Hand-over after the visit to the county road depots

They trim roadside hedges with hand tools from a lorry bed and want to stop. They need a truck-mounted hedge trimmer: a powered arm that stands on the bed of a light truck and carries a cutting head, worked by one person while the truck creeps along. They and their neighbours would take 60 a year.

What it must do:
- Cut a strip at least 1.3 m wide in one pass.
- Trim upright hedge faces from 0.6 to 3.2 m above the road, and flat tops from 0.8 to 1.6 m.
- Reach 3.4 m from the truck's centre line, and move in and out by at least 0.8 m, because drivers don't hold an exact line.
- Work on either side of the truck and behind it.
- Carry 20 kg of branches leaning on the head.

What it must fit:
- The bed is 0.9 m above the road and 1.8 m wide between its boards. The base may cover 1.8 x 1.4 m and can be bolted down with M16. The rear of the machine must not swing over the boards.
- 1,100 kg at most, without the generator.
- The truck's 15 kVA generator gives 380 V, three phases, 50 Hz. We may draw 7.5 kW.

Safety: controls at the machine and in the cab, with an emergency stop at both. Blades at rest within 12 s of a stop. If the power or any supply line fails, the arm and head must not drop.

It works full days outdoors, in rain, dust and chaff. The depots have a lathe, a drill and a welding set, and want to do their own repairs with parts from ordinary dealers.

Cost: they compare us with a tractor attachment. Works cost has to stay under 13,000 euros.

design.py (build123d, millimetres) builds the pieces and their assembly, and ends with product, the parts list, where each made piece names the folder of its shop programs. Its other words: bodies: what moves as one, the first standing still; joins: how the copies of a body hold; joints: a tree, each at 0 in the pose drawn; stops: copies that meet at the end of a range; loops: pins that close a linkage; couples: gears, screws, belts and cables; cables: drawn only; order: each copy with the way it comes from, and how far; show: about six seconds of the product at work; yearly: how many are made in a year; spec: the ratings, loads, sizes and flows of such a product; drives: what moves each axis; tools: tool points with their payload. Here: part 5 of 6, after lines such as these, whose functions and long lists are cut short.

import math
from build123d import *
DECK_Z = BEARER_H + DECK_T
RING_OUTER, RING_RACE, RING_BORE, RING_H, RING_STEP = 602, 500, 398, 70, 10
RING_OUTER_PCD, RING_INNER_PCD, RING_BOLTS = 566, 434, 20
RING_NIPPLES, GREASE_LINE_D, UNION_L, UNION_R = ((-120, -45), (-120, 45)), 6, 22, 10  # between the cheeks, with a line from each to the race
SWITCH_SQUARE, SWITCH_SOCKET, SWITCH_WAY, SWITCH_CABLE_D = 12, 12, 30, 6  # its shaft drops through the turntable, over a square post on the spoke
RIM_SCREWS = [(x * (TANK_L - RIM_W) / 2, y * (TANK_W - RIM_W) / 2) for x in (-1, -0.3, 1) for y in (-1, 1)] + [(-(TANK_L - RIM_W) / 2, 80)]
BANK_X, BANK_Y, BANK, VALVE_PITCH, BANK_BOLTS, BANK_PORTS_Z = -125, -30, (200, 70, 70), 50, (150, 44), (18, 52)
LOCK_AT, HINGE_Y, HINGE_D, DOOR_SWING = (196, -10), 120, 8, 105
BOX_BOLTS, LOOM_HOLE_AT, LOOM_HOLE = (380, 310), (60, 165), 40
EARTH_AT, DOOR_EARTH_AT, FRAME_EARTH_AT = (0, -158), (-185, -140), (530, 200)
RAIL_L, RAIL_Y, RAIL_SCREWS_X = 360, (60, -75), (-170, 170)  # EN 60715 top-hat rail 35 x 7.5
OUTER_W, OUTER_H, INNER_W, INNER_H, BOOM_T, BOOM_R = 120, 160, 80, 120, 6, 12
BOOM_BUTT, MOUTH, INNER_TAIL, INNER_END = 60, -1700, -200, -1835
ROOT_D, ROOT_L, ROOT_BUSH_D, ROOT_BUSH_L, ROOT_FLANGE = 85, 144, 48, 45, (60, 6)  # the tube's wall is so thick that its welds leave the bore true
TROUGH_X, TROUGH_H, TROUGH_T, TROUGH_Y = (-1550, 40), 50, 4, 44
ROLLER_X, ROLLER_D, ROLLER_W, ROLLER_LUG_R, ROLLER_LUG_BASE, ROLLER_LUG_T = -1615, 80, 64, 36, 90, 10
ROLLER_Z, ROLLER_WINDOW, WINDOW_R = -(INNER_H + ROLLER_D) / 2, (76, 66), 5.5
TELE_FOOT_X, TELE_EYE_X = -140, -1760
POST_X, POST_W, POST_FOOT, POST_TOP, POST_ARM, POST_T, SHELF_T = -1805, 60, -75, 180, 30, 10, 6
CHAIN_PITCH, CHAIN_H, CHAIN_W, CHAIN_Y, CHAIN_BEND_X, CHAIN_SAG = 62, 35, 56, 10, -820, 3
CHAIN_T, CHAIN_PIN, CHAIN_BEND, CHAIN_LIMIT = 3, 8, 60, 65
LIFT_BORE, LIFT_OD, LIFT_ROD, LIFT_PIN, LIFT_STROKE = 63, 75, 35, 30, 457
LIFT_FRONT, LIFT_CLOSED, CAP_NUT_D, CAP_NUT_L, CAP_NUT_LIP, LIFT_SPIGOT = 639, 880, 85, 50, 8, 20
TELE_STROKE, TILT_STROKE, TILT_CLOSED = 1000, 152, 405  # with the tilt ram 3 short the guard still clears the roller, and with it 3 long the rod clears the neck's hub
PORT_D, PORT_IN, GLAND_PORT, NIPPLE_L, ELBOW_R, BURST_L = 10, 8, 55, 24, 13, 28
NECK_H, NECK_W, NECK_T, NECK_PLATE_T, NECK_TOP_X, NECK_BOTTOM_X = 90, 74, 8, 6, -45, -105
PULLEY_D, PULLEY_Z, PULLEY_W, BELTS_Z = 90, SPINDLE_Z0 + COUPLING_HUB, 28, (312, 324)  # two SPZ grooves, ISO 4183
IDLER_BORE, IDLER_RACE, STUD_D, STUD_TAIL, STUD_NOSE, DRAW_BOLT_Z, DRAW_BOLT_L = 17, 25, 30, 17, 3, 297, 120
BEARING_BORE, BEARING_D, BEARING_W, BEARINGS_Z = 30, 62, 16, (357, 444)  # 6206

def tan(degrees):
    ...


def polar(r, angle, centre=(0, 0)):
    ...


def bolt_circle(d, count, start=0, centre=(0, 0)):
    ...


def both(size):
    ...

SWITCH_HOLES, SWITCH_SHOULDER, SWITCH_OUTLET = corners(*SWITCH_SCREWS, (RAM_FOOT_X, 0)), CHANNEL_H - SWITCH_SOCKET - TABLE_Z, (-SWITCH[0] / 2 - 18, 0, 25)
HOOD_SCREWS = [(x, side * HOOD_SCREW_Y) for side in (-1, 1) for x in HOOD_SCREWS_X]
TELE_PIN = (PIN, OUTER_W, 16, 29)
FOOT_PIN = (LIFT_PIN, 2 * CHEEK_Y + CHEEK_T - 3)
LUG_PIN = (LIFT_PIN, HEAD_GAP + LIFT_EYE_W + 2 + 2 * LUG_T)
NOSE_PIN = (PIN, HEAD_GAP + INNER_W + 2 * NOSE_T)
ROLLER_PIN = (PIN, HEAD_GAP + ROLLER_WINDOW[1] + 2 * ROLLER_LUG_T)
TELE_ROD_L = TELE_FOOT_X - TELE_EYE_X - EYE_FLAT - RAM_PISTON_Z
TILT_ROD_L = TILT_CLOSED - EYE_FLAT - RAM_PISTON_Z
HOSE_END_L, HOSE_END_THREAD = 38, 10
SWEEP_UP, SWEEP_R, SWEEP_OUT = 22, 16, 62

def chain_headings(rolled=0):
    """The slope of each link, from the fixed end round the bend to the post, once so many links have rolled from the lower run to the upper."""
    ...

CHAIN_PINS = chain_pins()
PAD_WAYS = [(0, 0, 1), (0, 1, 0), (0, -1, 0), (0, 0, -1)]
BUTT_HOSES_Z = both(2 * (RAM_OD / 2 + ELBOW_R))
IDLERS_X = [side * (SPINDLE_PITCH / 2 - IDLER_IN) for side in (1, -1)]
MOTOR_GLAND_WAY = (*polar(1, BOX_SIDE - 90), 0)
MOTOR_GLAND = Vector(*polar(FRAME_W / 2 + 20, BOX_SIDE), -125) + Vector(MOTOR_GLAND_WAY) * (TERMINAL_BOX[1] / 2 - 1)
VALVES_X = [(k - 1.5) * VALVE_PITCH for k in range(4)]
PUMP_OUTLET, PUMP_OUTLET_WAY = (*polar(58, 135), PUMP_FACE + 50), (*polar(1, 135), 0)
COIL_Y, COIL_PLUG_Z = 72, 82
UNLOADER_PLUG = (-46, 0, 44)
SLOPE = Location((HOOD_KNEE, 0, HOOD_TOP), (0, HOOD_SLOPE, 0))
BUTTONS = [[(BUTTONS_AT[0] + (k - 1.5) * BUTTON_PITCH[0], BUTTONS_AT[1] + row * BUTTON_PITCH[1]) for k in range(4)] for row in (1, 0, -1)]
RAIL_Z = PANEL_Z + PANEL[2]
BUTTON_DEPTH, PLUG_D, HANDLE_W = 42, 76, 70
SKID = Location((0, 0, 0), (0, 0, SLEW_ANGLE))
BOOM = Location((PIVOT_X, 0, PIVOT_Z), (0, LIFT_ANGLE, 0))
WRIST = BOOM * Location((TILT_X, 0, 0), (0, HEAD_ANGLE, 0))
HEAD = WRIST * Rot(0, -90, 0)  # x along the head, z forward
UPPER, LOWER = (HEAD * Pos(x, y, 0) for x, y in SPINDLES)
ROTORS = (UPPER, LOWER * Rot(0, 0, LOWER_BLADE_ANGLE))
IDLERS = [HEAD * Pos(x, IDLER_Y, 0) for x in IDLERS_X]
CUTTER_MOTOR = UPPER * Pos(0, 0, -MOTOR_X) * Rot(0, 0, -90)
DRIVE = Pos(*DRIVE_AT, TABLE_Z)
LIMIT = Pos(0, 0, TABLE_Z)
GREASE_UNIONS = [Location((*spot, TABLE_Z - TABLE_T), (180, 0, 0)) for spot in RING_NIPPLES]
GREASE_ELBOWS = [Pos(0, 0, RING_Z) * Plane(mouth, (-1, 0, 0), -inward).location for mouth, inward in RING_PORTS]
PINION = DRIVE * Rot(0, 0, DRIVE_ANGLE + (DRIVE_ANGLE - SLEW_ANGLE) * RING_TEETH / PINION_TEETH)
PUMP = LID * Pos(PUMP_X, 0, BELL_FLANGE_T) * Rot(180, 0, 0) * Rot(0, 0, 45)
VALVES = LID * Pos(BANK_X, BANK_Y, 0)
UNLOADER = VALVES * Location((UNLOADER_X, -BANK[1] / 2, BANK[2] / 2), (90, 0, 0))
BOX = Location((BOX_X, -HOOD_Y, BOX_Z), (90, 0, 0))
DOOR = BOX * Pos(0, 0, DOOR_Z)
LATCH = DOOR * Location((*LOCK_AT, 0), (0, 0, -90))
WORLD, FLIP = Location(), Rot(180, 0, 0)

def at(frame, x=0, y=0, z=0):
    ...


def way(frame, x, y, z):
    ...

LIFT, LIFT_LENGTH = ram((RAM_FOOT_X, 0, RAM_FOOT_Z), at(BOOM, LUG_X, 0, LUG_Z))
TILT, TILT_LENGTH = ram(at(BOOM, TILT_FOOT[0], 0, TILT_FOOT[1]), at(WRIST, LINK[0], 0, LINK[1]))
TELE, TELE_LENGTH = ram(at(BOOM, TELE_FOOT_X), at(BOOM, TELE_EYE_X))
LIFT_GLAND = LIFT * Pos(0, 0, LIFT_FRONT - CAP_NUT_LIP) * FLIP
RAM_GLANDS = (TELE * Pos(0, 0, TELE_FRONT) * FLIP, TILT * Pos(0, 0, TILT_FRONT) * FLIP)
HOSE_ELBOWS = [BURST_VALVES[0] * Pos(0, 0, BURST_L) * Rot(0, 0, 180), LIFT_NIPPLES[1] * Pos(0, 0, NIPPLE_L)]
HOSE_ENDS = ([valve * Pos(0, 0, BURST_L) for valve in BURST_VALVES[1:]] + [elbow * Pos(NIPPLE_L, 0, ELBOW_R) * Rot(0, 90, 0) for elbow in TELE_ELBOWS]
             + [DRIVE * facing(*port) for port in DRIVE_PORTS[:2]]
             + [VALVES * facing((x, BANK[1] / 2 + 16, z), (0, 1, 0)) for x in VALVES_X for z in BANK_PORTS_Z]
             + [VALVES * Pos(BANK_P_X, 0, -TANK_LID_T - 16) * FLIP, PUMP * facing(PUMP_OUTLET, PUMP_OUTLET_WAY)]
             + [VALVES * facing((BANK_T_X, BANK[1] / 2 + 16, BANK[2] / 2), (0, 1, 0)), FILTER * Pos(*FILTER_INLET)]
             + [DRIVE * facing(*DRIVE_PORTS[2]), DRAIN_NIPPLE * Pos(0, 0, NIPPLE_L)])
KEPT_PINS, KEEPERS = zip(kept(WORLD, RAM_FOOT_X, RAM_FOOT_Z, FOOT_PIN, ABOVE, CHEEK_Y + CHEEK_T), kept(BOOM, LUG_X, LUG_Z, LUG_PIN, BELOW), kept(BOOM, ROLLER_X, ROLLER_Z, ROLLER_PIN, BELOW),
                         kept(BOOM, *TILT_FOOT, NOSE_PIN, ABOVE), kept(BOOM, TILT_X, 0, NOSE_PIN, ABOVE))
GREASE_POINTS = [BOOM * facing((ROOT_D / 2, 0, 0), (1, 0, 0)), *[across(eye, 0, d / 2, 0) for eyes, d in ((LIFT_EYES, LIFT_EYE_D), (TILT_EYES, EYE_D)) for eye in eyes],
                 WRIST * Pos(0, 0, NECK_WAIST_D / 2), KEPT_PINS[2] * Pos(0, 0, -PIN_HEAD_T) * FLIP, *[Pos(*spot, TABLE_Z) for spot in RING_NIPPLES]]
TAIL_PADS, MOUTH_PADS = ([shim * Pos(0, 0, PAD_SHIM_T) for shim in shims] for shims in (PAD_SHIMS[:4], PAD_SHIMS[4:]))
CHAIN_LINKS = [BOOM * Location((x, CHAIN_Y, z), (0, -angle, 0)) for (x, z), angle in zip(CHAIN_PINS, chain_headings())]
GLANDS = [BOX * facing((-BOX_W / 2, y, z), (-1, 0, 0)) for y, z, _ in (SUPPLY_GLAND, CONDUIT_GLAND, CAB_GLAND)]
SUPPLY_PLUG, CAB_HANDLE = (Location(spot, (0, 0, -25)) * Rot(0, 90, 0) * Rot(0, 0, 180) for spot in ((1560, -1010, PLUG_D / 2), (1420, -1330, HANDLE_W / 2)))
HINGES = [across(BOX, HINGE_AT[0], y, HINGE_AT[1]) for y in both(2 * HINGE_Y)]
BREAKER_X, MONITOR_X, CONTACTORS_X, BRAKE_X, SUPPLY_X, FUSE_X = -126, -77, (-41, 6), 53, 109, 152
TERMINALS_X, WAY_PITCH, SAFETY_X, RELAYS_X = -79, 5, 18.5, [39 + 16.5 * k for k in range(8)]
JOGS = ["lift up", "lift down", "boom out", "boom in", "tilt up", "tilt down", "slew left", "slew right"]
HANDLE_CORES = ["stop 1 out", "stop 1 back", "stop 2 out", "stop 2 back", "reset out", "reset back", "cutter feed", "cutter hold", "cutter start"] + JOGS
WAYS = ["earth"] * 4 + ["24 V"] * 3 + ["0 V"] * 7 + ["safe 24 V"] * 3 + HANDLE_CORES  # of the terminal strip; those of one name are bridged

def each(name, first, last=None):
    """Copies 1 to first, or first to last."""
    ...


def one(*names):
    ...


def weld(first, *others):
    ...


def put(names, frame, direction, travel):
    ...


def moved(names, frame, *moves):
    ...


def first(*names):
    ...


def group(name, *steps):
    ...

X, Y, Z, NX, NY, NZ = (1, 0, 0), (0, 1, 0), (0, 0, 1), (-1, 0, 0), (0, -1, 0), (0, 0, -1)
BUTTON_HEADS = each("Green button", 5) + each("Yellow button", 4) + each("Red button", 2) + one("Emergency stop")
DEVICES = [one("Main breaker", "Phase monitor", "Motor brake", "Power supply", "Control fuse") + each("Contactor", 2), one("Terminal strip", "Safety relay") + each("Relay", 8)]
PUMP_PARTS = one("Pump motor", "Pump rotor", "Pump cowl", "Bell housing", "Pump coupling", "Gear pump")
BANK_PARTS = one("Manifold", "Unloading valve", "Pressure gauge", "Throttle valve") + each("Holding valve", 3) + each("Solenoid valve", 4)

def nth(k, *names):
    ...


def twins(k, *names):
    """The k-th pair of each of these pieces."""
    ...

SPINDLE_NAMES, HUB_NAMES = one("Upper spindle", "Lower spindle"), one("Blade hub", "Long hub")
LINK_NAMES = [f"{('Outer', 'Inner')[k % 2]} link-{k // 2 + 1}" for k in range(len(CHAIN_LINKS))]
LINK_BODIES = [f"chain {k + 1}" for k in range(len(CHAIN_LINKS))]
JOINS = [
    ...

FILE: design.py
    *[join for tie in each("Bearer tie", 2) for join in weld(tie, *each("Bearer", 2))],
    *[join for rail in each("Skid rail", 2) for join in weld(rail, *twins(1, "Skid end", "Cross member"))],
    *weld("Skid end-2", *each("Skid stub", 2)),
    *weld("Turntable-1", *one("Ring seat", "Pack floor", "Near cheek", "Far cheek"), *each("Skirt", 2)),
    *weld("Pack floor-1", "Tail end-1", *each("Tail rail", 2)), *weld("Tail end-1", *each("Tail rail", 2)),
    *weld("Near cheek-1", *one("Column web", "Pivot boss", "Ram boss")), *weld("Far cheek-1", "Column web-1", "Far pivot boss-1", "Ram boss-2"),
    *weld("Tank shell-1", "Tank rim-1", *each("Tank end", 2)), *weld("Tank rim-1", *each("Tank end", 2)), *weld("Tank lid-1", "Port nipple-5"),
    *[join for side in one("Hood near side", "Hood far side") for join in weld(side, *one("Hood front", "Hood back"))],
    *[[nut, panel, "press"] for k, panel in enumerate(one("Hood front", "Hood back", "Hood near side", "Hood near side", "Hood far side", "Hood far side"), 1) for nut in twins(k, "Clinch nut")],
    *[[nut, "Head plate-1", "press"] for nut in each("Cover nut", 4)], ["Door seal-1", "Door stop-1", "glue"],
    *weld("Box rim-1", "Box tray-1", "Door stop-1", *each("Hinge pin", 2)), *weld("Door-1", *twins(1, "Hinge leaf", "Door dog"), "Earth stud-2"), *weld("Box tray-1", "Earth stud-1"),
    *[join for side in one("Box gland side", "Box lock side") for join in weld(side, *one("Box tray", "Box rim"))], *weld("Pack floor-1", "Earth stud-3"),
    *[[standoff, "Box tray-1", "press"] for standoff in each("Standoff", 4)],
    *[[device, rail, "snap"] for rail, row in zip(each("Din rail", 2), DEVICES) for device in row],
    *weld("Lift cap-1", "Lift eye-1", "Lift barrel-1"), *weld("Lift barrel-1", *twins(1, "Port nipple")), *weld("Lift rod-1", "Lift eye-2"),
    *weld("Ram cap-1", "Telescope foot-1", "Telescope barrel-1"), *weld("Telescope barrel-1", "Barrel mouth-1", "Port elbow-1"), *weld("Barrel mouth-1", "Port elbow-2"),
    *weld("Ram cap-2", "Tilt foot-1", "Tilt barrel-1"), *weld("Tilt barrel-1", *twins(2, "Port nipple")),
    *weld("Telescope rod-1", "Telescope eye-1"), *weld("Tilt rod-1", "Link eye-1"),
    *weld("Outer boom-1", *one("Root tube", "Butt cap", "Lifting hoop", "Lug pad", "Roller lug", "Far roller lug"), *each("Trough wall", 2)), *weld("Lug pad-1", *one("Lift lug", "Far lift lug")),
    *weld("Inner boom-1", "Inner cap-1"),
    *[join for k, plate in enumerate(one("Nose plate", "Far nose plate"), 1) for join in weld(plate, "Inner boom-1", "Nose top-1", f"Chain post-{k}")], *weld("Chain shelf-1", *each("Chain post", 2)),
    *[join for side, lug in zip(each("Neck side", 2), one("Link boss", "Far link boss")) for join in weld(side, lug, *one("Neck top", "Neck bottom", "Case doubler"))],
    *[["Neck hub-1", side, "press"] for side in each("Neck side", 2)],
    ["Boom cross pin-1", "Far pivot boss-1", "press"], ["Link cross pin-1", "Far link boss-1", "press"], *[[pin, "Motor plate-1", "press"] for pin in each("Ring pin", 2)],
    *weld("Belt case-1", *one("Case doubler", "Head plate", "Pedestal")), *weld("Case doubler-1", *one("Neck top", "Neck bottom")), *weld("Pedestal-1", "Motor plate-1"),
    *weld("Spine-1", "Head plate-1", *twins(1, "Housing seat", "End guard")), *weld("Head plate-1", *twins(1, "Housing seat", "End guard")),
    *[[bush, seat, "press"] for k, seat in enumerate(one("Roller", "Tilt foot", "Neck hub"), 1) for bush in twins(k, "Bush")], ["Bush-7", "Link eye-1", "press"],
    *[[insert, f"Mouth pad-{k}", "press"] for k in (1, 2, 3) for insert in twins(k, "Pad insert")],  # the inserts are melted in
    *[[bush, "Root tube-1", "press"] for bush in each("Root bush", 2)], *[[*nth(k, "Lift bush", "Lift eye"), "press"] for k in (1, 2)],
    *[[ring, SPINDLE_NAMES[k - 1], "press"] for k in (1, 2) for ring in twins(k, "Bearing inner")], *[[dowel, HUB_NAMES[k - 1], "press"] for k in (1, 2) for dowel in twins(k, "Dowel")],
]

LIFT_TRAVEL = [LIFT_CLOSED - LIFT_LENGTH, LIFT_CLOSED + LIFT_STROKE - LIFT_LENGTH]
TILT_TRAVEL = [TILT_CLOSED - TILT_LENGTH, TILT_CLOSED + TILT_STROKE - TILT_LENGTH]


def swing(pivot, frame, length, travel):
    """The angles through which a ram turns its link, at the two ends of its travel."""
    a, b = ((pivot.position - (frame * Pos(0, 0, z)).position).length for z in (0, length))
    angle = lambda c: math.degrees(math.acos((a * a + b * b - c * c) / (2 * a * b)))
    return [angle(length + end) - angle(length) for end in travel]


def hinge(name, on, moves, frame, axis, **more):
    return {"name": name, "type": "hinge", "on": on, "moves": moves, "at": at(frame), "axis": way(frame, *axis), **more}


def slide(name, on, moves, frame, travel):
    return {"name": name, "type": "slide", "on": on, "moves": moves, "at": at(frame), "axis": way(frame, *Z), "range": travel}


def chain_bends(rolled=0):
    headings = chain_headings(rolled)
    return [after - before for before, after in zip([0] + headings, headings)]


JOINTS = [
    # The cam limit switch ends the slew half a turn each way at most, for the trailing cables' sake; on each truck its cams are set to stop the boom short of the cab
    hinge("slew", "skid", "turntable", Pos(0, 0, DECK_Z + (RING_H + RING_STEP) / 2), Z, range=[-180, 180]),
    hinge("lift", "turntable", "outer boom", BOOM, Y, range=swing(BOOM, LIFT, LIFT_LENGTH, LIFT_TRAVEL)),
    slide("telescope", "outer boom", "inner boom", RAM_GLANDS[0] * FLIP, [0, TELE_STROKE]),
    hinge("tilt", "inner boom", "head", WRIST, Y, range=swing(WRIST, TILT, TILT_LENGTH, TILT_TRAVEL)),
    hinge("upper blade", "head", "upper blade", UPPER * Pos(0, 0, BEARINGS_Z[1]), Z),
    hinge("lower blade", "head", "lower blade", LOWER * Pos(0, 0, BEARINGS_Z[1]), Z),
    *[hinge(name, "head", name, idler * Pos(0, 0, BELTS_Z[0]), Z) for name, idler in zip(("upper idler", "lower idler"), IDLERS)],
    hinge("pinion", "turntable", "pinion", DRIVE, Z),
    hinge("roller", "outer boom", "roller", BOOM * Pos(ROLLER_X, 0, ROLLER_Z), Y),
    hinge("lift ram foot", "turntable", "lift barrel", LIFT, Y),
    slide("lift ram", "lift barrel", "lift rod", LIFT_GLAND * FLIP, LIFT_TRAVEL),
    hinge("tilt ram foot", "inner boom", "tilt barrel", TILT, Y),
    slide("tilt ram", "tilt barrel", "tilt rod", RAM_GLANDS[1] * FLIP, TILT_TRAVEL),
    hinge("lock", "door", "lock", LATCH, Z, range=[0, 90], holds_by=one("Lock barrel", "Lock body")),
    hinge("door", "turntable", "door", HINGES[0], NZ, range=[0, DOOR_SWING], holds_by="hand"),
    *[hinge(body, before, body, link, NY, range=[-bend, CHAIN_LIMIT - bend], limp=True)
      for before, body, link, bend in zip(["outer boom"] + LINK_BODIES, LINK_BODIES, CHAIN_LINKS, chain_bends())],
]


def gland_steps(name, gland, wiper, seal, guides, ring, frame):
    return group(name, first(gland), put(guides, frame, Z, 90), put(seal, frame, NZ, 40), put(wiper, frame, NZ, 30), put(ring, frame, Z, 50))


def small_ram_steps(k, name, frame, foot, barrel, rod, eye, ports, eye_bushes, fittings):
    """Barrel and rod are welded first; gland and piston go on the rod, and all go into the barrel."""
    rod_l = (TELE_ROD_L, TILT_ROD_L)[k - 1]
    return [
        gland_steps(f"{name} gland", *nth(k, "Ram gland", "Ram wiper", "Ram rod seal"), twins(k, "Ram rod guide"), f"Ram O-ring-{k}", RAM_GLANDS[k - 1]),
        group(f"{name} piston", first(f"Ram piston-{k}"), put(f"Ram piston seal-{k}", frame, Z, 70), put(twins(k, "Ram piston guide"), frame, Z, 80),
              put(f"Ram piston O-ring-{k}", frame, Z, 50)),
        group(f"{name} rod", first(rod), put(eye, frame, Z, 40), *eye_bushes, put(f"@{name} gland", frame, NZ, rod_l), put(f"@{name} piston", frame, NZ, 60),
              put(f"Piston screw-{k}", frame, NZ, 70)),
        group(f"{name} ram", first(barrel), put(f"Ram cap-{k}", frame, NZ, 30), put(foot, frame, NZ, 30), *ports, *fittings,
              put(f"@{name} rod", frame, Z, rod_l)),
    ]


def spindle_steps(k, key, *retainer):
    rotor, (rear, front) = ROTORS[k - 1], twins(k, "Bearing inner")
    outer_rear, outer_front = twins(k, "Bearing outer")
    return [
        group(f"shaft {k}", first(SPINDLE_NAMES[k - 1]), put([rear, outer_rear], rotor, NZ, 120), put(f"Bearing sleeve-{k}", rotor, Z, 210), put([front, outer_front], rotor, Z, 140)),
        group(f"hub {k}", first(HUB_NAMES[k - 1]), put(twins(k, "Dowel"), rotor, Z, 40)),
        group(f"spindle {k}", first(f"Spindle housing-{k}"), put(f"@shaft {k}", rotor, Z, 220), put(f"Spindle spacer-{2 * k - 1}", rotor, NZ, 100), put(key, rotor, X, 70),
              put(f"Pulley-{k}", rotor, NZ, 80), *retainer),
    ]


def grease(k):
    return put(f"Grease nipple-{k}", GREASE_POINTS[k - 1], Z, 40)


def telescope_pin_steps(k):
    return [put(f"Telescope pin-{k}", BOOM, NY, TELE_PIN[1] + 40), put(f"Pin washer-{k}", BOOM, Y, 40), put(f"Pin nut-{k}", BOOM, Y, 40)]


def kept_pin_steps(pin, k, side, span):
    keeper = KEEPERS[k - 1]
    return [put(pin, WORLD, side, span + 40), put(f"Keeper-{k}", keeper, Y, 15), put(twins(k, "Keeper washer"), keeper, Z, 20), put(twins(k, "Keeper bolt"), keeper, Z, 30)]


ORDER = [
    # The skid is welded complete, and only then is the lower seat faced and tapped
    first("Deck-1"), put("Base seat-1", SKID, Z, 40), put("Switch post-1", SKID, Z, 40), put(each("Bearer", 2), SKID, NZ, 60), put(each("Bearer tie", 2), SKID, NZ, 60),
    put("Cross member-1", SKID, X, 80), put("Cross member-2", SKID, NX, 80), put("Skid rail-1", SKID, NY, 80),
    put("Skid rail-2", SKID, Y, 80), put("Skid end-1", SKID, X, 80), put("Skid end-2", SKID, NX, 80), put(each("Skid stub", 2), SKID, Z, 40),
    put(one("Slew ring outer", "Slew ring inner"), WORLD, Z, 120), put(each("Deck washer", RING_BOLTS), WORLD, Z, 40), put(each("Deck bolt", RING_BOLTS), WORLD, Z, 120),
    *[put(f"Grease elbow-{k}", elbow, Z, 20) for k, elbow in enumerate(GREASE_ELBOWS, 1)],

    # The bosses are welded on a mandrel, and both pin holes are then drilled right through the column from its far side
    group("near cheek", first("Near cheek-1"), put("Pivot boss-1", WORLD, NY, 40), put("Ram boss-1", WORLD, Y, 40)),
    group("far cheek", first("Far cheek-1"), put("Far pivot boss-1", WORLD, Y, 40), put("Ram boss-2", WORLD, NY, 40)),
    group("column", first("Column web-1"), put("@near cheek", WORLD, NY, 80), put("@far cheek", WORLD, Y, 80)),
    # The turntable is welded complete with its column, and only then are the upper seat faced and the motor's bore cut
    group("turntable", first("Turntable-1"), put("Ring seat-1", WORLD, NZ, 40), put("Skirt-1", WORLD, NZ, 60), put("Skirt-2", WORLD, NZ, 60), put("Pack floor-1", WORLD, Z, 40),
          put(each("Tail rail", 2), WORLD, NZ, 80), put("Tail end-1", WORLD, NZ, 80), put("@column", WORLD, Z, 40), put("Earth stud-3", WORLD, Z, 30),
          put(each("Grease union", 2), WORLD, NZ, 30), grease(8), grease(9)),
    # The skid stands on trestles for the bolts of the inner ring and its two grease lines. On the truck the bolts are checked through the wrench way
    put("@turntable", WORLD, Z, 150), put(each("Bolt sleeve", RING_BOLTS), WORLD, NZ, 80), put(each("Ring bolt", RING_BOLTS), WORLD, NZ, 170),
    moved(one("Limit switch", "Switch shaft"), WORLD, (0, 0, 3 - SWITCH_SHOULDER), (-330, 0, 0)), put(each("Switch screw", 4), WORLD, Z, 30),
    group("slew drive", first("Slew motor-1", "Slew shaft-1"), put("Pinion key-1", PINION, X, 100), put("Pinion-1", WORLD, NZ, 70), put("End washer-1", WORLD, NZ, 30),
          put("End lock washer-1", WORLD, NZ, 30), put("End bolt-1", WORLD, NZ, 40), put(each("Hose end", 5, 6), WORLD, NX, 40), put("Hose end-19", WORLD, Z, 40)),
    put("@slew drive", WORLD, Z, 160), put(each("Slew motor screw", 4), WORLD, Z, 50),

    group("tank", first("Tank shell-1"), put("Tank end-1", WORLD, X, 40), put("Tank end-2", WORLD, NX, 40), put("Tank rim-1", WORLD, Z, 40), put(one("Oil glass", "Return filter"), WORLD, Y, 30),
          put(each("Ring nut", 14, 15), WORLD, NY, 30), put("Hose end-18", WORLD, Z, 40)),
    put("@tank", WORLD, Z, 300), put(each("Tank screw", 4), WORLD, Z, 300), put("Tank gasket-1", WORLD, Z, 40),
    # Pump, valves and the pressure hose between them are fitted to the lid on the bench, and go into the tank together
    group("tank lid", first("Tank lid-1"), put("Port nipple-5", WORLD, Z, 30), put(BANK_PARTS, WORLD, Z, 60), put(each("Manifold screw", 4), WORLD, NZ, 40),
          put(each("Hose end", 7, 14) + ["Hose end-17"], WORLD, Y, 40), put("Filler cap-1", WORLD, Z, 40), put(PUMP_PARTS, WORLD, Z, 300), put(each("Pump bolt", 4), WORLD, Z, 380),
          put("Hose end-15", WORLD, NZ, 40), put("Hose end-16", PUMP, PUMP_OUTLET_WAY, 40), put("Hose end-20", WORLD, Z, 40)),
    put("@tank lid", WORLD, Z, 350), put(each("Tank lid screw", len(RIM_SCREWS)), WORLD, Z, 400),
    group("hood", first("Hood front-1"), put("Hood near side-1", WORLD, NY, 40), put("Hood far side-1", WORLD, Y, 40), put("Hood back-1", WORLD, X, 60),
          put(each("Clinch nut", 4), SLOPE, NZ, 20), put(each("Clinch nut", 5, 8), WORLD, Y, 20), put(each("Clinch nut", 9, 12), WORLD, NY, 20)),
    put("@hood", WORLD, Z, 700), put(each("Hood screw", len(HOOD_SCREWS)), WORLD, Z, 30), put("Window grommet-1", WORLD, X, 30),

    *small_ram_steps(1, "telescope", TELE, "Telescope foot-1", "Telescope barrel-1", "Telescope rod-1", "Telescope eye-1",
                     [put("Barrel mouth-1", TELE, Z, 40), put("Port elbow-1", TELE, NX, 30), put("Port elbow-2", TELE, X, 30)], [],
                     [put(each("Hose end", 3, 4), TELE, NZ, 15), put("Barrel shoe-1", TELE, Z, 60), put("Shoe screw-1", TELE, X, 40)]),
    group("inner boom", first("Inner boom-1"), put("Inner cap-1", BOOM, NX, 30), put("Nose plate-1", BOOM, NY, 40), put("Far nose plate-1", BOOM, Y, 40), put("Nose top-1", BOOM, Z, 60), put("Chain post-1", BOOM, NY, 40),
          put("Chain post-2", BOOM, Y, 40), put("Chain shelf-1", BOOM, Z, 60),
          *[step for k, out in enumerate(PAD_WAYS, 1)
            for step in (put(names, BOOM, out, 30) for names in (f"Pad shim-{k}", f"Tail pad-{k}", twins(k, "Limiter"), twins(k, "Tail pad screw")))],
          put("@telescope ram", BOOM, X, 1650), *telescope_pin_steps(2)),
    group("roller", first("Roller-1"), put("Bush-1", BOOM, NY, 50), put("Bush-2", BOOM, Y, 50)),
    *[group(f"mouth pad {k}", first(f"Mouth pad-{k}"), put(twins(k, "Pad insert"), pad, NZ, 20), put(f"Pad shim-{k + 4}", pad, NZ, 20)) for k, pad in enumerate(MOUTH_PADS, 1)],
    group("boom", first("Outer boom-1"), put("Root tube-1", BOOM, Y, 160), put("Butt cap-1", BOOM, X, 30), put("Lifting hoop-1", BOOM, Z, 40), put(each("Trough wall", 2), BOOM, Z, 40), put("Lug pad-1", BOOM, NZ, 40),
          put(one("Lift lug", "Far lift lug", "Roller lug", "Far roller lug"), BOOM, NZ, 40), put("Root bush-1", BOOM, NY, 60), put("Root bush-2", BOOM, Y, 60), grease(1),
          put("Root shim-1", BOOM, NY, 20), put("Root shim-2", BOOM, Y, 20), put(each("Hose grommet", 2), BOOM, X, 30),
          put(["@inner boom", *[f"@mouth pad {k}" for k in (1, 2, 3)]], BOOM, NX, 1650), *[put(twins(k, "Mouth pad screw"), BOOM, out, 30) for k, out in enumerate(PAD_WAYS[:3], 1)],
          *telescope_pin_steps(1), put("@roller", BOOM, NZ, 100), *kept_pin_steps("Roller pin-1", 3, NY, ROLLER_PIN[1]), grease(7),
          put(each("Chain bracket", 2) + LINK_NAMES, BOOM, Z, 250), put(each("Chain screw", 4), BOOM, Z, 30)),
    put("@boom", WORLD, Z, 250), put("Boom pin-1", WORLD, Y, 320), put("Boom cross pin-1", WORLD, X, 80), put("Boom washer-1", WORLD, NY, 50), put("Boom nut-1", WORLD, NY, 50),

    gland_steps("lift gland", *one("Lift gland", "Lift wiper", "Lift rod seal"), each("Lift rod guide", 2), "Lift O-ring-1", LIFT_GLAND),
    group("lift piston", first("Lift piston-1"), put("Lift piston seal-1", LIFT, Z, 40), put(each("Lift piston guide", 2), LIFT, Z, 50), put("Lift piston O-ring-1", LIFT, Z, 20)),
    group("lift rod", first("Lift rod-1"), put("Lift eye-2", LIFT, Z, 40), put("Lift bush-2", LIFT, Y, 60), grease(3), put("Cap nut-1", LIFT, NZ, 250), put("@lift gland", LIFT, NZ, 250),
          put("@lift piston", LIFT, NZ, 70), put("Piston nut-1", LIFT, NZ, 40)),
    group("lift ram", first("Lift barrel-1"), put("Lift cap-1", LIFT, NZ, 30), put("Lift eye-1", LIFT, NZ, 30), put(twins(1, "Port nipple"), LIFT, X, 30), put("Lift bush-1", LIFT, Y, 60),
          grease(2), put("@lift rod", LIFT, Z, 250), put("Burst valve-1", LIFT, X, 30), put(each("Hose elbow", 2), LIFT, X, 30)),

    put("@lift ram", WORLD, NX, 300), *kept_pin_steps("Foot pin-1", 1, Y, FOOT_PIN[1]), *kept_pin_steps("Lug pin-1", 2, NY, LUG_PIN[1]),

    *small_ram_steps(2, "tilt", TILT, "Tilt foot-1", "Tilt barrel-1", "Tilt rod-1", "Link eye-1", [put(twins(2, "Port nipple"), TILT, X, 30)], [put("Bush-7", TILT, Y, 50), grease(5)],
                     [put("Bush-3", TILT, NY, 50), put("Bush-4", TILT, Y, 50), grease(4), put(each("Burst valve", 2, 3), TILT, X, 30)]),
    put("@tilt ram", TILT, NX, 150), *kept_pin_steps("Nose pin-1", 4, NY, NOSE_PIN[1]), put(each("Hose end", 2), TILT, X, 80),

    # Each side gets its boss and is pressed on the hub, which sets the neck's width; top and bottom are welded in, and the link pin's hole is reamed through both ears
    group("near side", first("Neck side-1"), put("Link boss-1", WRIST, Y, 30)),
    group("far side", first("Neck side-2"), put("Far link boss-1", WRIST, NY, 30)),
    group("neck", first("Neck hub-1"), put("@near side", WRIST, NY, 30), put("@far side", WRIST, Y, 30), put("Neck top-1", WRIST, Z, 40), put("Neck bottom-1", WRIST, NZ, 60)),
    # The finished seats go in after the spine's long seams, each with a small fillet round its flange and its tail
    group("spine", first("Head plate-1"), put(each("Cover nut", 4), HEAD, Z, 20), put("Spine-1", HEAD, Z, 60), put(each("Housing seat", 2), HEAD, Z, 120)),
    *[group(f"idler {k}", first(f"Idler stud-{k}"), put(nth(k, "Idler race", "Idler wheel"), HEAD, Z, 50), put(f"Idler clip-{k}", HEAD, Z, 20)) for k in (1, 2)],
    *spindle_steps(1, "Long key-1", put("Coupling hub-2", HEAD, NZ, 50), put("Hub screw-2", UPPER, X, 40)),
    *spindle_steps(2, "Hub key-3", put("Circlip-1", HEAD, NZ, 30)),
    group("cutter motor", first("Cutter motor-1", "Cutter rotor-1", "Cutter cowl-1", "Cutter brake-1"), put("Coupling hub-1", HEAD, Z, 50), put("Hub screw-1", UPPER, X, 40), put("Coupling spider-1", HEAD, Z, 30)),
    # Nothing is milled on the welded head. A plug on the upper spindle's tail centres the motor's ring, which is then drilled and pinned to its plate
    group("head", first("Belt case-1"), put("Case doubler-1", HEAD, Z, 90), put("@neck", HEAD, NZ, 40), put("Pedestal-1", HEAD, NZ, 40), put("Motor plate-1", HEAD, NZ, 40),
          put("@spine", HEAD, Z, 60), put("End guard-1", HEAD, X, 40), put("End guard-2", HEAD, NX, 40), put("Bush-5", WRIST, NY, 50), put("Bush-6", WRIST, Y, 50),
          grease(6), put("Neck shim-1", WRIST, NY, 20), put("Neck shim-2", WRIST, Y, 20), *[moved(f"@idler {k}", HEAD, (0, 0, STUD_TAIL + 1), (1.1 * x, 0, 0), (0, 0, -150)) for k, x in enumerate(IDLERS_X, 1)],
          put(each("Idler washer", 2), HEAD, NZ, 30), put(each("Idler nut", 2), HEAD, NZ, 30),
          put(["@spindle 1"], HEAD, Z, 330), put(["@spindle 2"], HEAD, Z, 330), put(each("Bearing cap", 2), HEAD, Z, 120), put(each("Housing washer", 8), HEAD, Z, 20),
          put(each("Housing bolt", 8), HEAD, Z, 50), put("Motor ring-1", HEAD, NZ, 30), put(each("Ring pin", 2), HEAD, NZ, 30),
          # The belts pass behind the lower spindle's tail and through the open coupling, with both idlers slack
          {"put": each("Belt", 2), "in_place": "threaded"}, put(each("Draw bolt", 2), HEAD, Y, 130), put("Case cover-1", HEAD, X, 60), put("Case cover-2", HEAD, NX, 60), put(each("Cover screw", 4), HEAD, NZ, 30),
          put("@cutter motor", HEAD, NZ, 100), put(each("Motor washer", 4), HEAD, NZ, 15), put(each("Motor bolt", 4), HEAD, NZ, 380), put(["Spindle spacer-2", "Spindle spacer-4"], HEAD, Z, 120),
          *[step for k, rotor in enumerate(ROTORS, 1) for step in (moved(f"Hub key-{k}", rotor, (8, 0, 0), (0, 0, 100)), put(f"@hub {k}", HEAD, Z, 110))]),
    put("@head", WRIST, NX, 200), *kept_pin_steps("Nose pin-2", 5, NY, NOSE_PIN[1]), put("Link pin-1", WRIST, NY, NECK_W + 20), put("Link cross pin-1", WRIST, NZ, 70),

    group("door", first("Door-1"), put(each("Hinge leaf", 2), BOX, Z, 30), put(["Earth stud-2"] + each("Door dog", 2), BOX, NZ, 30), put(one("Lock body", "Lock barrel"), BOX, Z, 40), put("Ring nut-13", BOX, NZ, 40),
          put("Lock cam-1", BOX, NZ, 30), put("Cam screw-1", BOX, NZ, 30), put(BUTTON_HEADS, BOX, Z, 50),
          put(each("Ring nut", 12), BOX, NZ, 50)),
    group("box", first("Box tray-1"), put("Box gland side-1", BOX, NX, 30), put("Box lock side-1", BOX, X, 30), put("Earth stud-1", BOX, Z, 220), put("Door stop-1", BOX, Z, 30), put("Box rim-1", BOX, Z, 30), put(each("Hinge pin", 2), BOX, Z, 30),
          put(each("Standoff", 4), BOX, NZ, 30), put("Door seal-1", BOX, Z, 30), put("Gear panel-1", BOX, Z, 220), put(each("Panel screw", 4), BOX, Z, 220),
          put(each("Din rail", 2), BOX, Z, 220), put(each("Rail screw", 4), BOX, Z, 220),
          put(DEVICES[0] + DEVICES[1], BOX, Z, 220), put(one("Conduit gland") + each("Cable gland", 2), BOX, NX, 30),
          put(one("Conduit gland nut") + each("Gland nut", 2), BOX, X, 20)),
    put("@box", BOX, Z, 40), put(each("Box screw", 4), BOX, Z, 220), put("Grommet-1", BOX, Z, 220), put("Hood lid-1", SLOPE, Z, 60), put(each("Hood lid screw", 4), SLOPE, Z, 30),
    put("Hatch-1", WORLD, Y, 30), put(each("Hood lid screw", 5, 8), WORLD, Y, 30),
    {"put": ["@door"], "turn": {"at": at(HINGES[0]), "axis": way(HINGES[0], *NZ), "angle": 80}, "from": way(HINGES[0], *Z), "travel": 25},

    put(each("Blade", 2), HEAD, Z, 80), put(each("Blade clamp", 2), HEAD, Z, 60), put(each("Blade nut", 2), HEAD, Z, 50),
    put(one("Supply plug", "Cab handle"), WORLD, Z, 100),
]


def via(body, frame, *points):
    return [(body, (frame * Pos(*point)).position) for point in points]


def rounded(radius, *legs):
    """Points and headings of a line that runs through the corners of its legs and rounds each of them."""
    corners = [corner for leg in legs for corner in leg]
    points = [point for _, point in corners]
    steps = [b - a for a, b in zip(points, points[1:])]
    wants = [0] + [radius * tan(min(a.get_angle(b), 170) / 2) for a, b in zip(steps, steps[1:])] + [0]
    shares = [min(1, step.length / max(wants[k] + wants[k + 1], 1)) for k, step in enumerate(steps)]
    line = [(corners[0][0], points[0], steps[0])]
    for k in range(1, len(steps)):
        cut = wants[k] * min(shares[k - 1:k + 1])
        line += [(corners[k][0], points[k] + step.normalized() * side * cut, step) for side, step in ((-1, steps[k - 1]), (1, steps[k]))]
    line.append((corners[-1][0], points[-1], steps[-1]))
    return [[body, list(point), list(heading.normalized())] for k, (body, point, heading) in enumerate(line) if k == 0 or (point - line[k - 1][1]).length > 1]


def cable(d, finish, *parts):
    return {"d": d, "finish": finish, "through": [point for part in parts for point in part]}


def hose_end(k, body, straight=40):
    """Out of the k-th hose end."""
    return via(body, HOSE_ENDS[k - 1], *[(0, 0, HOSE_END_L - HOSE_END_THREAD + z) for z in (0, straight)])


def hose_elbow(k, straight):
    return via("lift barrel", HOSE_ELBOWS[k - 1], *[(SWEEP_OUT + x, 0, SWEEP_UP + SWEEP_R) for x in (0, straight)])


def on_table(*points):
    return via("turntable", WORLD, *points)


def up_column(y, bow):
    """Out in a bow before the column, back between its cheeks over the web, and behind the boom's root."""
    return on_table((-bow + 40, y, 600), (-bow, y, 760), (-140, y, 900), (20, y, 900))


def through_chain(k):
    """The k-th of three lines: along the trough, round into the chain and out over the shelf."""
    y, z = (k - 1) * 13, OUTER_H / 2 + 6 + 11 * k
    before = via("outer boom", BOOM, (160, -32, z), (TROUGH_X[1], -32, z), (TROUGH_X[0] - 10, -32, z), (-1610, y - 62, z + 6), (-1690, y - 62, z + 12),
                 (-1690, CHAIN_Y + y, CHAIN_PINS[0][1]), (CHAIN_PINS[0][0], CHAIN_Y + y, CHAIN_PINS[0][1]))
    inside = [[body, at(link, CHAIN_PITCH / 2, y), way(link, *X)] for body, link in zip(LINK_BODIES, CHAIN_LINKS)]
    after = via("inner boom", BOOM, *[(x, CHAIN_Y + y, CHAIN_PINS[-1][1]) for x in (CHAIN_PINS[-1][0], POST_X - 20)])
    return before, inside, after


def boom_line(d, k, start, end):
    before, inside, after = through_chain(k)
    return cable(d, "black rubber", rounded(12 * d, start, on_table((170, -32, 930)), before), inside, rounded(20 * d, after, end))


def in_box(*points):
    return via("turntable", BOX, *points)


def terminal(x, row, y, depth):
    """Up from a terminal on the shoulder of a rail device, to the level where the wires cross."""
    return in_box((x, RAIL_Y[row] + y, RAIL_Z + 0.7 * depth), (x, RAIL_Y[row] + y, WIRE_Z))


def terminals(x, row, depth, marks):
    """Those of one device, by their marks."""
    return {mark: terminal(x + across_rail, row, y, depth) for mark, (across_rail, y) in marks.items()}


def contacts(button, marks):
    """The terminals on a button's back."""
    return {mark: via("door", DOOR, *[(button[0] + x, button[1] + y, z) for z in (-BUTTON_DEPTH, DOOR_WIRE_Z)]) for mark, (x, y) in marks.items()}


def wire(d, finish, start, end):
    """Wires between door and box run down the hinge side, in a loom that twists as the door opens."""
    start, end = sorted((start, end), key=lambda points: points[0][0] != "door")
    return cable(d, finish, rounded(4 * d, start, DOOR_LOOM if start[0][0] != end[0][0] else [], end[::-1]))


def net(*ends, finish="red plastic"):
    """Control wire of 0.75 mm2, looped from terminal to terminal."""
    return [wire(2, finish, start, end) for start, end in zip(ends, ends[1:])]


def sheath_end(x, y):
    """Where a cable's cores fan out in the box."""
    return in_box((x, y, WIRE_Z))


def to_hood(x, y):
    return in_box(*[(LOOM_HOLE_AT[0] + x, LOOM_HOLE_AT[1] + y, z) for z in (WIRE_Z, -45)])


def valve_leads(screw, common, spot, way_on, aside):
    """A coil's switched lead and its 0 V lead: each from its terminal, through the grommet, and side by side into the coil's plug."""
    return [cable(3, finish, rounded(12, start, to_hood(*[share * v for v in spot]), [(body, point + Vector(aside) * side) for body, point in way_on]))
            for finish, start, share, side in (("red plastic", screw, 1, 1), ("blue plastic", common, 0.6, -1))]


def gland(k, inside, outside):
    return via("turntable", GLANDS[k], (0, 0, -inside), (0, 0, outside))


def motor_gland(body, frame, straight):
    return via(body, frame, *[MOTOR_GLAND + Vector(MOTOR_GLAND_WAY) * (20 + z) for z in (straight, 0)])


WIRE_Z, DOOR_WIRE_Z, HOSE_D, LINE_D, FLOOR_CABLE_D = 136, -58, 12, 11, 12
WRAP_D, WRAP = 38, ((35, 6), (85, 21))  # spiral wrap binds the three lines where they leave the chain
VALVE_PORTS = [(VALVES * Pos(x, 0, z)).position for x in VALVES_X for z in BANK_PORTS_Z]
COILS = [at(VALVES, x, y, BANK[2] + 40 + COIL_PLUG_Z) for x in VALVES_X for y in both(2 * COIL_Y)]
LOOM = bolt_circle(24, 11)
COILED = [(*polar(260 - 4.5 * k, 45 - 45 * k, (1130, -1350)), FLOOR_CABLE_D / 2) for k in range(24)]  # the cab cable's slack
DOOR_LOOM = via("door", DOOR, *[(x, y, DOOR_WIRE_Z) for x, y in ((-170, -50), (-205, -50), (-205, 80))]) + in_box((-205, 80, 95), (-205, -140, 95), (-175, -140, WIRE_Z))
CONDUIT = gland(1, -30, 75) + on_table((-40, -300, 330), (-150, -260, 150), (-290, -200, 250), (-190, -130, 440), (-150, -60, 500), (-70, -60, 520))

# The terminals, with the marks that the devices bear
STRIP = {name: [terminal(TERMINALS_X + WAY_PITCH * (k - (len(WAYS) - 1) / 2), 1, y, 48) for k, other in enumerate(WAYS) if other == name for y in (18, -18)] for name in WAYS}
EARTH, PLUS, MINUS, SAFE = (STRIP[name] for name in ("earth", "24 V", "0 V", "safe 24 V"))
PANEL_SIDE, FIELD_SIDE = ({name: STRIP[name][k] for name in HANDLE_CORES} for k in (0, 1))
BREAKER = terminals(BREAKER_X, 0, 75, {"in": (0, 33), **{k: (14 * k - 28, -33) for k in range(5)}})
MONITOR = terminals(MONITOR_X, 0, 70, {"L": (0, 32), "11": (-6, -32), "14": (6, -32)})
PUMP_K, CUTTER_K = (terminals(x, 0, 95, {"L": (0, 45), "T": (0, -45), "13": (-16, 54), "14": (-16, -36), "21": (16, 54), "22": (16, -36), "95": (-16, -54), "96": (16, -54),
                                         "A1": (-16, 36), "A2": (16, 36)}) for x in CONTACTORS_X)
BRAKE = terminals(BRAKE_X, 0, 110, {"L": (0, 40), "T": (-10, -40), "11": (6, -32), "12": (16, -44)})
SUPPLY = terminals(SUPPLY_X, 0, 115, {"L": (0, 53), "PE": (-20, 53), "+": (10, -53), "-": (-10, -53)})
FUSE = terminals(FUSE_X, 0, 66, {"in": (0, -30), "out": (0, 30)})
SAFETY = terminals(SAFETY_X, 1, 110, {mark: (5 * k - 7.5, y) for y, row in ((43, "A1 13 23 41"), (31, "S11 S12 S21 S22"), (-31, "S33 S34"), (-43, "A2 14 24 42")) for k, mark in enumerate(row.split())})
RELAYS = [terminals(x, 1, 62, {"11": (-4, 32), "21": (4, 32), "14": (-5, 21), "12": (0, 21), "24": (5, 21), "A1": (-4, -27), "A2": (4, -27)}) for x in RELAYS_X]
*JOG_BUTTONS, PUMP_START = (contacts(spot, {"3": (0, 5), "4": (0, -5)}) for spot in BUTTONS[0] + BUTTONS[1] + BUTTONS[2][1:2])
PUMP_STOP, CUTTER_STOP = (contacts(spot, {"1": (-4, 5), "2": (-4, -5), "X1": (4, 5), "X2": (4, -5)}) for spot in BUTTONS[2][::2])
EMERGENCY = contacts(BUTTONS[2][3], {"11": (-4, 5), "12": (-4, -5), "21": (4, 5), "22": (4, -5)})
MAINS_END, PUMP_END, CUTTER_END, HANDLE_END, LIMIT_END = (sheath_end(*spot) for spot in ((-150, 140), (-20, 135), (-20, -150), (-60, -140), (110, -135)))

WIRES = [
    # 380 V and earth
    *[wire(5, "black plastic", *ends) for ends in [(MAINS_END, BREAKER["in"]), *[(BREAKER[k], device["L"]) for k, device in enumerate((MONITOR, PUMP_K, CUTTER_K, BRAKE, SUPPLY))],
                                                   (PUMP_K["T"], PUMP_END), (CUTTER_K["T"], CUTTER_END), (BRAKE["T"], CUTTER_K["T"])]],
    *[wire(4, "green plastic", *ends) for ends in zip((MAINS_END, PUMP_END, CUTTER_END, SUPPLY["PE"], in_box((*EARTH_AT, 14), (*EARTH_AT, WIRE_Z)),
                                                       via("door", DOOR, (*DOOR_EARTH_AT, -14), (*DOOR_EARTH_AT, DOOR_WIRE_Z)), MINUS[0]), EARTH)],
    # 24 V that is always on; it feeds nothing but the safety relay and its contacts
    *net(SUPPLY["+"], FUSE["in"]), *net(FUSE["out"], PLUS[0]), *[lead for screw, mark in zip(PLUS[1:], ("A1", "13", "23", "41")) for lead in net(screw, SAFETY[mark])],
    # 0 V
    *[lead for screw, ends in zip(MINUS, ([SUPPLY["-"]], [SAFETY["A2"]], [PUMP_K["A2"], CUTTER_K["A2"]], [relay["A2"] for relay in RELAYS], [PUMP_STOP["X2"], CUTTER_STOP["X2"]]))
      for lead in net(screw, *ends, finish="blue plastic")],
    # Two stop channels, each through the door's button and then the handle's; the reset runs through the mirror contacts of both contactors
    *[lead for k in (1, 2) for lead in net(SAFETY[f"S{k}1"], EMERGENCY[f"{k}1"]) + net(EMERGENCY[f"{k}2"], PANEL_SIDE[f"stop {k} out"]) + net(PANEL_SIDE[f"stop {k} back"], SAFETY[f"S{k}2"])],
    *net(SAFETY["S33"], PANEL_SIDE["reset out"]), *net(PANEL_SIDE["reset back"], PUMP_K["21"]), *net(PUMP_K["22"], CUTTER_K["21"]), *net(CUTTER_K["22"], SAFETY["S34"]),
    *net(SAFETY["42"], PUMP_STOP["X1"]),
    # Pump: safety contact 23-24, phase monitor, stop, start beside the holding contact, overload, coil
    *net(SAFETY["24"], MONITOR["11"]), *net(MONITOR["14"], PUMP_STOP["1"]), *net(PUMP_STOP["2"], PUMP_START["3"], PUMP_K["13"]), *net(PUMP_START["4"], PUMP_K["14"], PUMP_K["95"]),
    *net(PUMP_K["96"], PUMP_K["A1"], CUTTER_STOP["1"]),
    # Cutter, from the pump's coil: the door's stop, the handle's stop, the handle's start beside the holding contact, the brake's interlock, overload, coil and lamp
    *net(CUTTER_STOP["2"], PANEL_SIDE["cutter feed"]), *net(PANEL_SIDE["cutter hold"], CUTTER_K["13"]), *net(PANEL_SIDE["cutter start"], CUTTER_K["14"], BRAKE["11"]),
    *net(BRAKE["12"], CUTTER_K["95"]), *net(CUTTER_K["96"], CUTTER_K["A1"], CUTTER_STOP["X1"]),
    # Jogs and valves, from safety contact 13-14. The second relay of each pair is fed through the first one's break contact
    *net(SAFETY["14"], SAFE[0]), *net(SAFE[1], HANDLE_END), *net(SAFE[2], *[button["3"] for button in JOG_BUTTONS]), *net(SAFE[3], *[relay["11"] for relay in RELAYS[::2]]),
    *net(SAFE[4], *[relay["21"] for relay in RELAYS]), *net(*[relay["24"] for relay in RELAYS]),
    *[lead for relay, other in zip(RELAYS[::2], RELAYS[1::2]) for lead in net(relay["12"], other["11"])],
    *[lead for button, jog, relay in zip(JOG_BUTTONS, JOGS[:6], RELAYS) for lead in net(button["4"], PANEL_SIDE[jog], relay["A1"])],
    *[lead for button, jog, relay in zip(JOG_BUTTONS[6:], JOGS[6:], RELAYS[6:]) for lead in net(button["4"], PANEL_SIDE[jog], LIMIT_END) + net(LIMIT_END, relay["A1"])],
    *[lead for core in HANDLE_CORES for lead in net(HANDLE_END, FIELD_SIDE[core])],
]

# The telescope's long hose is strapped down from the barrel's foot on, so that the inner boom's tail and its pad screws slide clear over it
BARREL_STRAPS = ([], [(TELE_FOOT_X, 0, BUTT_HOSES_Z[1])])

# Rails, drivers and leads
#   380 V 50 Hz, 20 A, from the truck's 15 kVA generator: plug, 5 x 4 mm2 PUR cable, main breaker with earth leakage trip; a phase monitor blocks a wrong rotation.
#     The supply cable is 10 m long, so that it follows the slew through its one turn; it is drawn short
#     Pump motor 3 kW, 6.8 A: contactor 1 with overload relay, 4 x 2.5 mm2 through the grommet.
#     Cutter motor 3 kW, 6.3 A: contactor 2 with overload relay, 4 x 2.5 mm2 through the conduit, the column and the drag chain.
#     Whenever contactor 2 drops, the motor brake senses it and feeds the cutter 18 A of direct current from the breaker: about 9 N m, which stops the blades' 0.28 kg m2 within 10 s.
#     The cutter motor's spring brake also sets at every stop, with 20 N m, and works alone if the supply itself fails. Its coil is fed from the motor's own terminals, so it needs no core in the cable.
#     The fourth core earths each motor, and through its bare flange the head; box, door and turntable have studs of their own, and 0 V is bonded to earth.
#     Three phases that run side by side are drawn as one lead
#   24 V DC, 10 A, from the power supply, through a 6 A fuse to the safety relay. Every coil takes its current through one of that relay's two contacts,
#   so either emergency stop (door or cab handle) drops both contactors and all valves.
#     After a stop or a loss of power there are three separate commands: reset on the handle, which starts nothing; the green button for the pump; and the handle's guarded start for the cutter.
#     The right red button and the handle's stop drop the cutter, and the left red button both motors; the left lamp shows the safety relay open, and the right one the cutter running.
#     Eight valve coils, 1.25 A each (lift, telescope, tilt, slew; two ways each): one interlock relay each, and two double-insulated leads of 0.75 mm2 through the grommet to a keyed plug.
#     Slew limit switch: each of its two contacts opens one slew relay where its cam is set, short of the cab and at 180 degrees at most, and leaves the way back free; 4 x 0.75 mm2 through the hood's window and the grommet.
#     Unloading valve, 0.8 A: any of the eight relays shuts it. At rest it is open, and the oil circulates without pressure or heat.
#     Hold-to-run buttons on the door and in the cab handle (18 x 0.75 mm2) lie side by side, and feed the relays' coils.
#   12 MPa, 11 l/min, from the gear pump: manifold, four valves, two hoses to each ram and to the slew motor, and back through the filter into the tank.
#     The holding valves lock the rams when a valve centres. If a hose tears, the burst valve on the ram's own port shuts: lift at 25 l/min, tilt at 6.
#     If the head is lowered onto the ground, the relief on the lift ram's rod side limits the push, and the tilt's double counterbalance valve lets the head give way
#     The slew has no holding valve: its brake lifts on the working pressure, and sets as the centred spool vents both lines; the motor's case drains into the tank.
#     There are no encoders: the operator steers by eye.
#     The hoses in the drag chain are thermoplastic (SAE 100R7), for its tight bend; the long one in the boom is strapped to the telescope's barrel.
#     Hoses and the cutter's cable are tied to both brackets of the drag chain
#   Grease: a line from each nipple on the turntable to a port in the slewing ring's bore; both ends turn together.
CABLES = [
    cable(HOSE_D, "black rubber", rounded(50, hose_end(16, "turntable", 30), hose_end(15, "turntable", 89)[::-1])),
    cable(HOSE_D, "black rubber", rounded(150, hose_end(7, "turntable", 105), on_table((-205, 59, 478), (-230, 59, 600), (-190, 30, 700)), hose_elbow(2, 40)[::-1])),
    cable(HOSE_D, "black rubber", rounded(60, hose_end(8, "turntable", 105), on_table((-60, 59, 512), (-160, 68, 590)), hose_elbow(1, 130)[::-1])),
    *[cable(LINE_D, "black rubber", rounded(120, hose_end(9 + k, "turntable", 70 + 16 * k), on_table((60, 24 + 16 * k, 535 + 15 * k), (-40, 24 + 16 * k, 545 + 10 * k)),
                                            up_column(24 + 16 * k, 190 + 25 * k), on_table((140 + 20 * k, 12, 925)), via("outer boom", BOOM, (150 + 20 * k, 0, z), (BOOM_BUTT, 0, z)),
                                            via("outer boom", BOOM, (0, 0, math.copysign(ROOT_D / 2 + LINE_D, z)), *BARREL_STRAPS[k]), hose_end(3 + k, "outer boom")[::-1]))
      for k, z in enumerate(BUTT_HOSES_Z)],
    boom_line(LINE_D, 0, hose_end(11, "turntable", 55) + on_table((150, 9, 550), (60, -26, 550), (-40, -26, 550)) + up_column(-26, 205),
              via("inner boom", BOOM, (-1900, 0, 205)) + hose_end(1, "tilt barrel", 140 - BURST_L)[::-1]),
    boom_line(LINE_D, 1, hose_end(12, "turntable", 45) + on_table((150, -10, 535), (60, -40, 535), (-40, -40, 535)) + up_column(-40, 230),
              via("inner boom", BOOM, (-1900, 10, 200), (-1960, 16, 192)) + hose_end(2, "tilt barrel", 126 - BURST_L)[::-1]),  # low, to pass under the cutter motor's brake
    *[cable(HOSE_D, "black rubber", rounded(45, hose_end(13 + k, "turntable", 131), on_table((140 - 40 * k, 85, VALVE_PORTS[k].Z)), hose_end(6 - k, "turntable", 82 + 40 * k)[::-1])) for k in (0, 1)],
    cable(HOSE_D, "black rubber", rounded(50, hose_end(17, "turntable", 149), hose_end(18, "turntable", 66)[::-1])),
    cable(HOSE_D, "black rubber", rounded(70, hose_end(19, "turntable", 101), hose_end(20, "turntable", 80)[::-1])),

    *[cable(GREASE_LINE_D, "black plastic", rounded(35, via("turntable", union, (0, 0, UNION_L), (0, 0, UNION_L + 36)), via("turntable", elbow, *[(UNION_L + x, 0, UNION_R) for x in (30, 0)])))
      for union, elbow in zip(GREASE_UNIONS, GREASE_ELBOWS)],

    cable(24, "black plastic", rounded(200, CONDUIT)),
    cable(WRAP_D, "black plastic", rounded(WRAP_D, via("inner boom", BOOM, *[(POST_X - x, CHAIN_Y, CHAIN_PINS[-1][1] + z) for x, z in WRAP]))),
    boom_line(10, 2, CUTTER_END + gland(1, 80, 0)[:1] + CONDUIT[1:] + on_table((0, -60, 540), (-20, -60, 620), (-150, -60, 720), (-130, -56, 900), (20, -54, 900)),
              via("inner boom", BOOM, (-1920, 23, 205), (-2050, 60, 170), (-2060, 66, -40), (-2200, 66, -125)) + via("head", WRIST, (-70, 66, -70), (-85, 50, 70), (-90, -110, 190))
              + motor_gland("head", CUTTER_MOTOR, 50)),
    cable(10, "black rubber", rounded(36, PUMP_END, to_hood(0, 0), on_table((565, -215, 727)), motor_gland("turntable", PUMP, 69))),
    *[lead for relay, common, spot, coil in zip(RELAYS, MINUS[-len(COILS):], LOOM, COILS) for lead in valve_leads(relay["14"], common, spot, on_table((*coil[:2], 727), coil), (0, 3, 0))],
    *valve_leads(RELAYS[-1]["24"], MINUS[-len(COILS) - 1], LOOM[8], on_table((105, -250, 727), (105, -250, UNLOADER.position.Z))
                 + via("turntable", UNLOADER, *[Vector(UNLOADER_PLUG) - Vector(x, 0, 0) for x in (24, 0)]), (0, 2, 2)),
    cable(SWITCH_CABLE_D, "grey plastic", rounded(24, LIMIT_END, to_hood(*LOOM[10]), on_table((300, -225, 780), (70, -225, 780), (70, -60, 780), (70, -60, 485), (10, -60, 485), (31, -60, 400)),
                                                  via("turntable", LIMIT, (31, -60, SWITCH_OUTLET[2]), (-80, -60, SWITCH_OUTLET[2]), (-80, *SWITCH_OUTLET[1:]), SWITCH_OUTLET))),
    cable(FLOOR_CABLE_D, "black rubber", rounded(150, MAINS_END, gland(0, 50, 10), gland(0, -32, 75),
                                                 on_table((0, -356, 560), (10, -370, 400), (50, -366, 320), (129, -352, 250), (290, -370, 200)),
                                                 via("skid", WORLD, (500, -655, 125), (660, -700, 6), (1030, -820, 6)), via("skid", SUPPLY_PLUG, (0, 0, -120), (0, 0, 0)))),
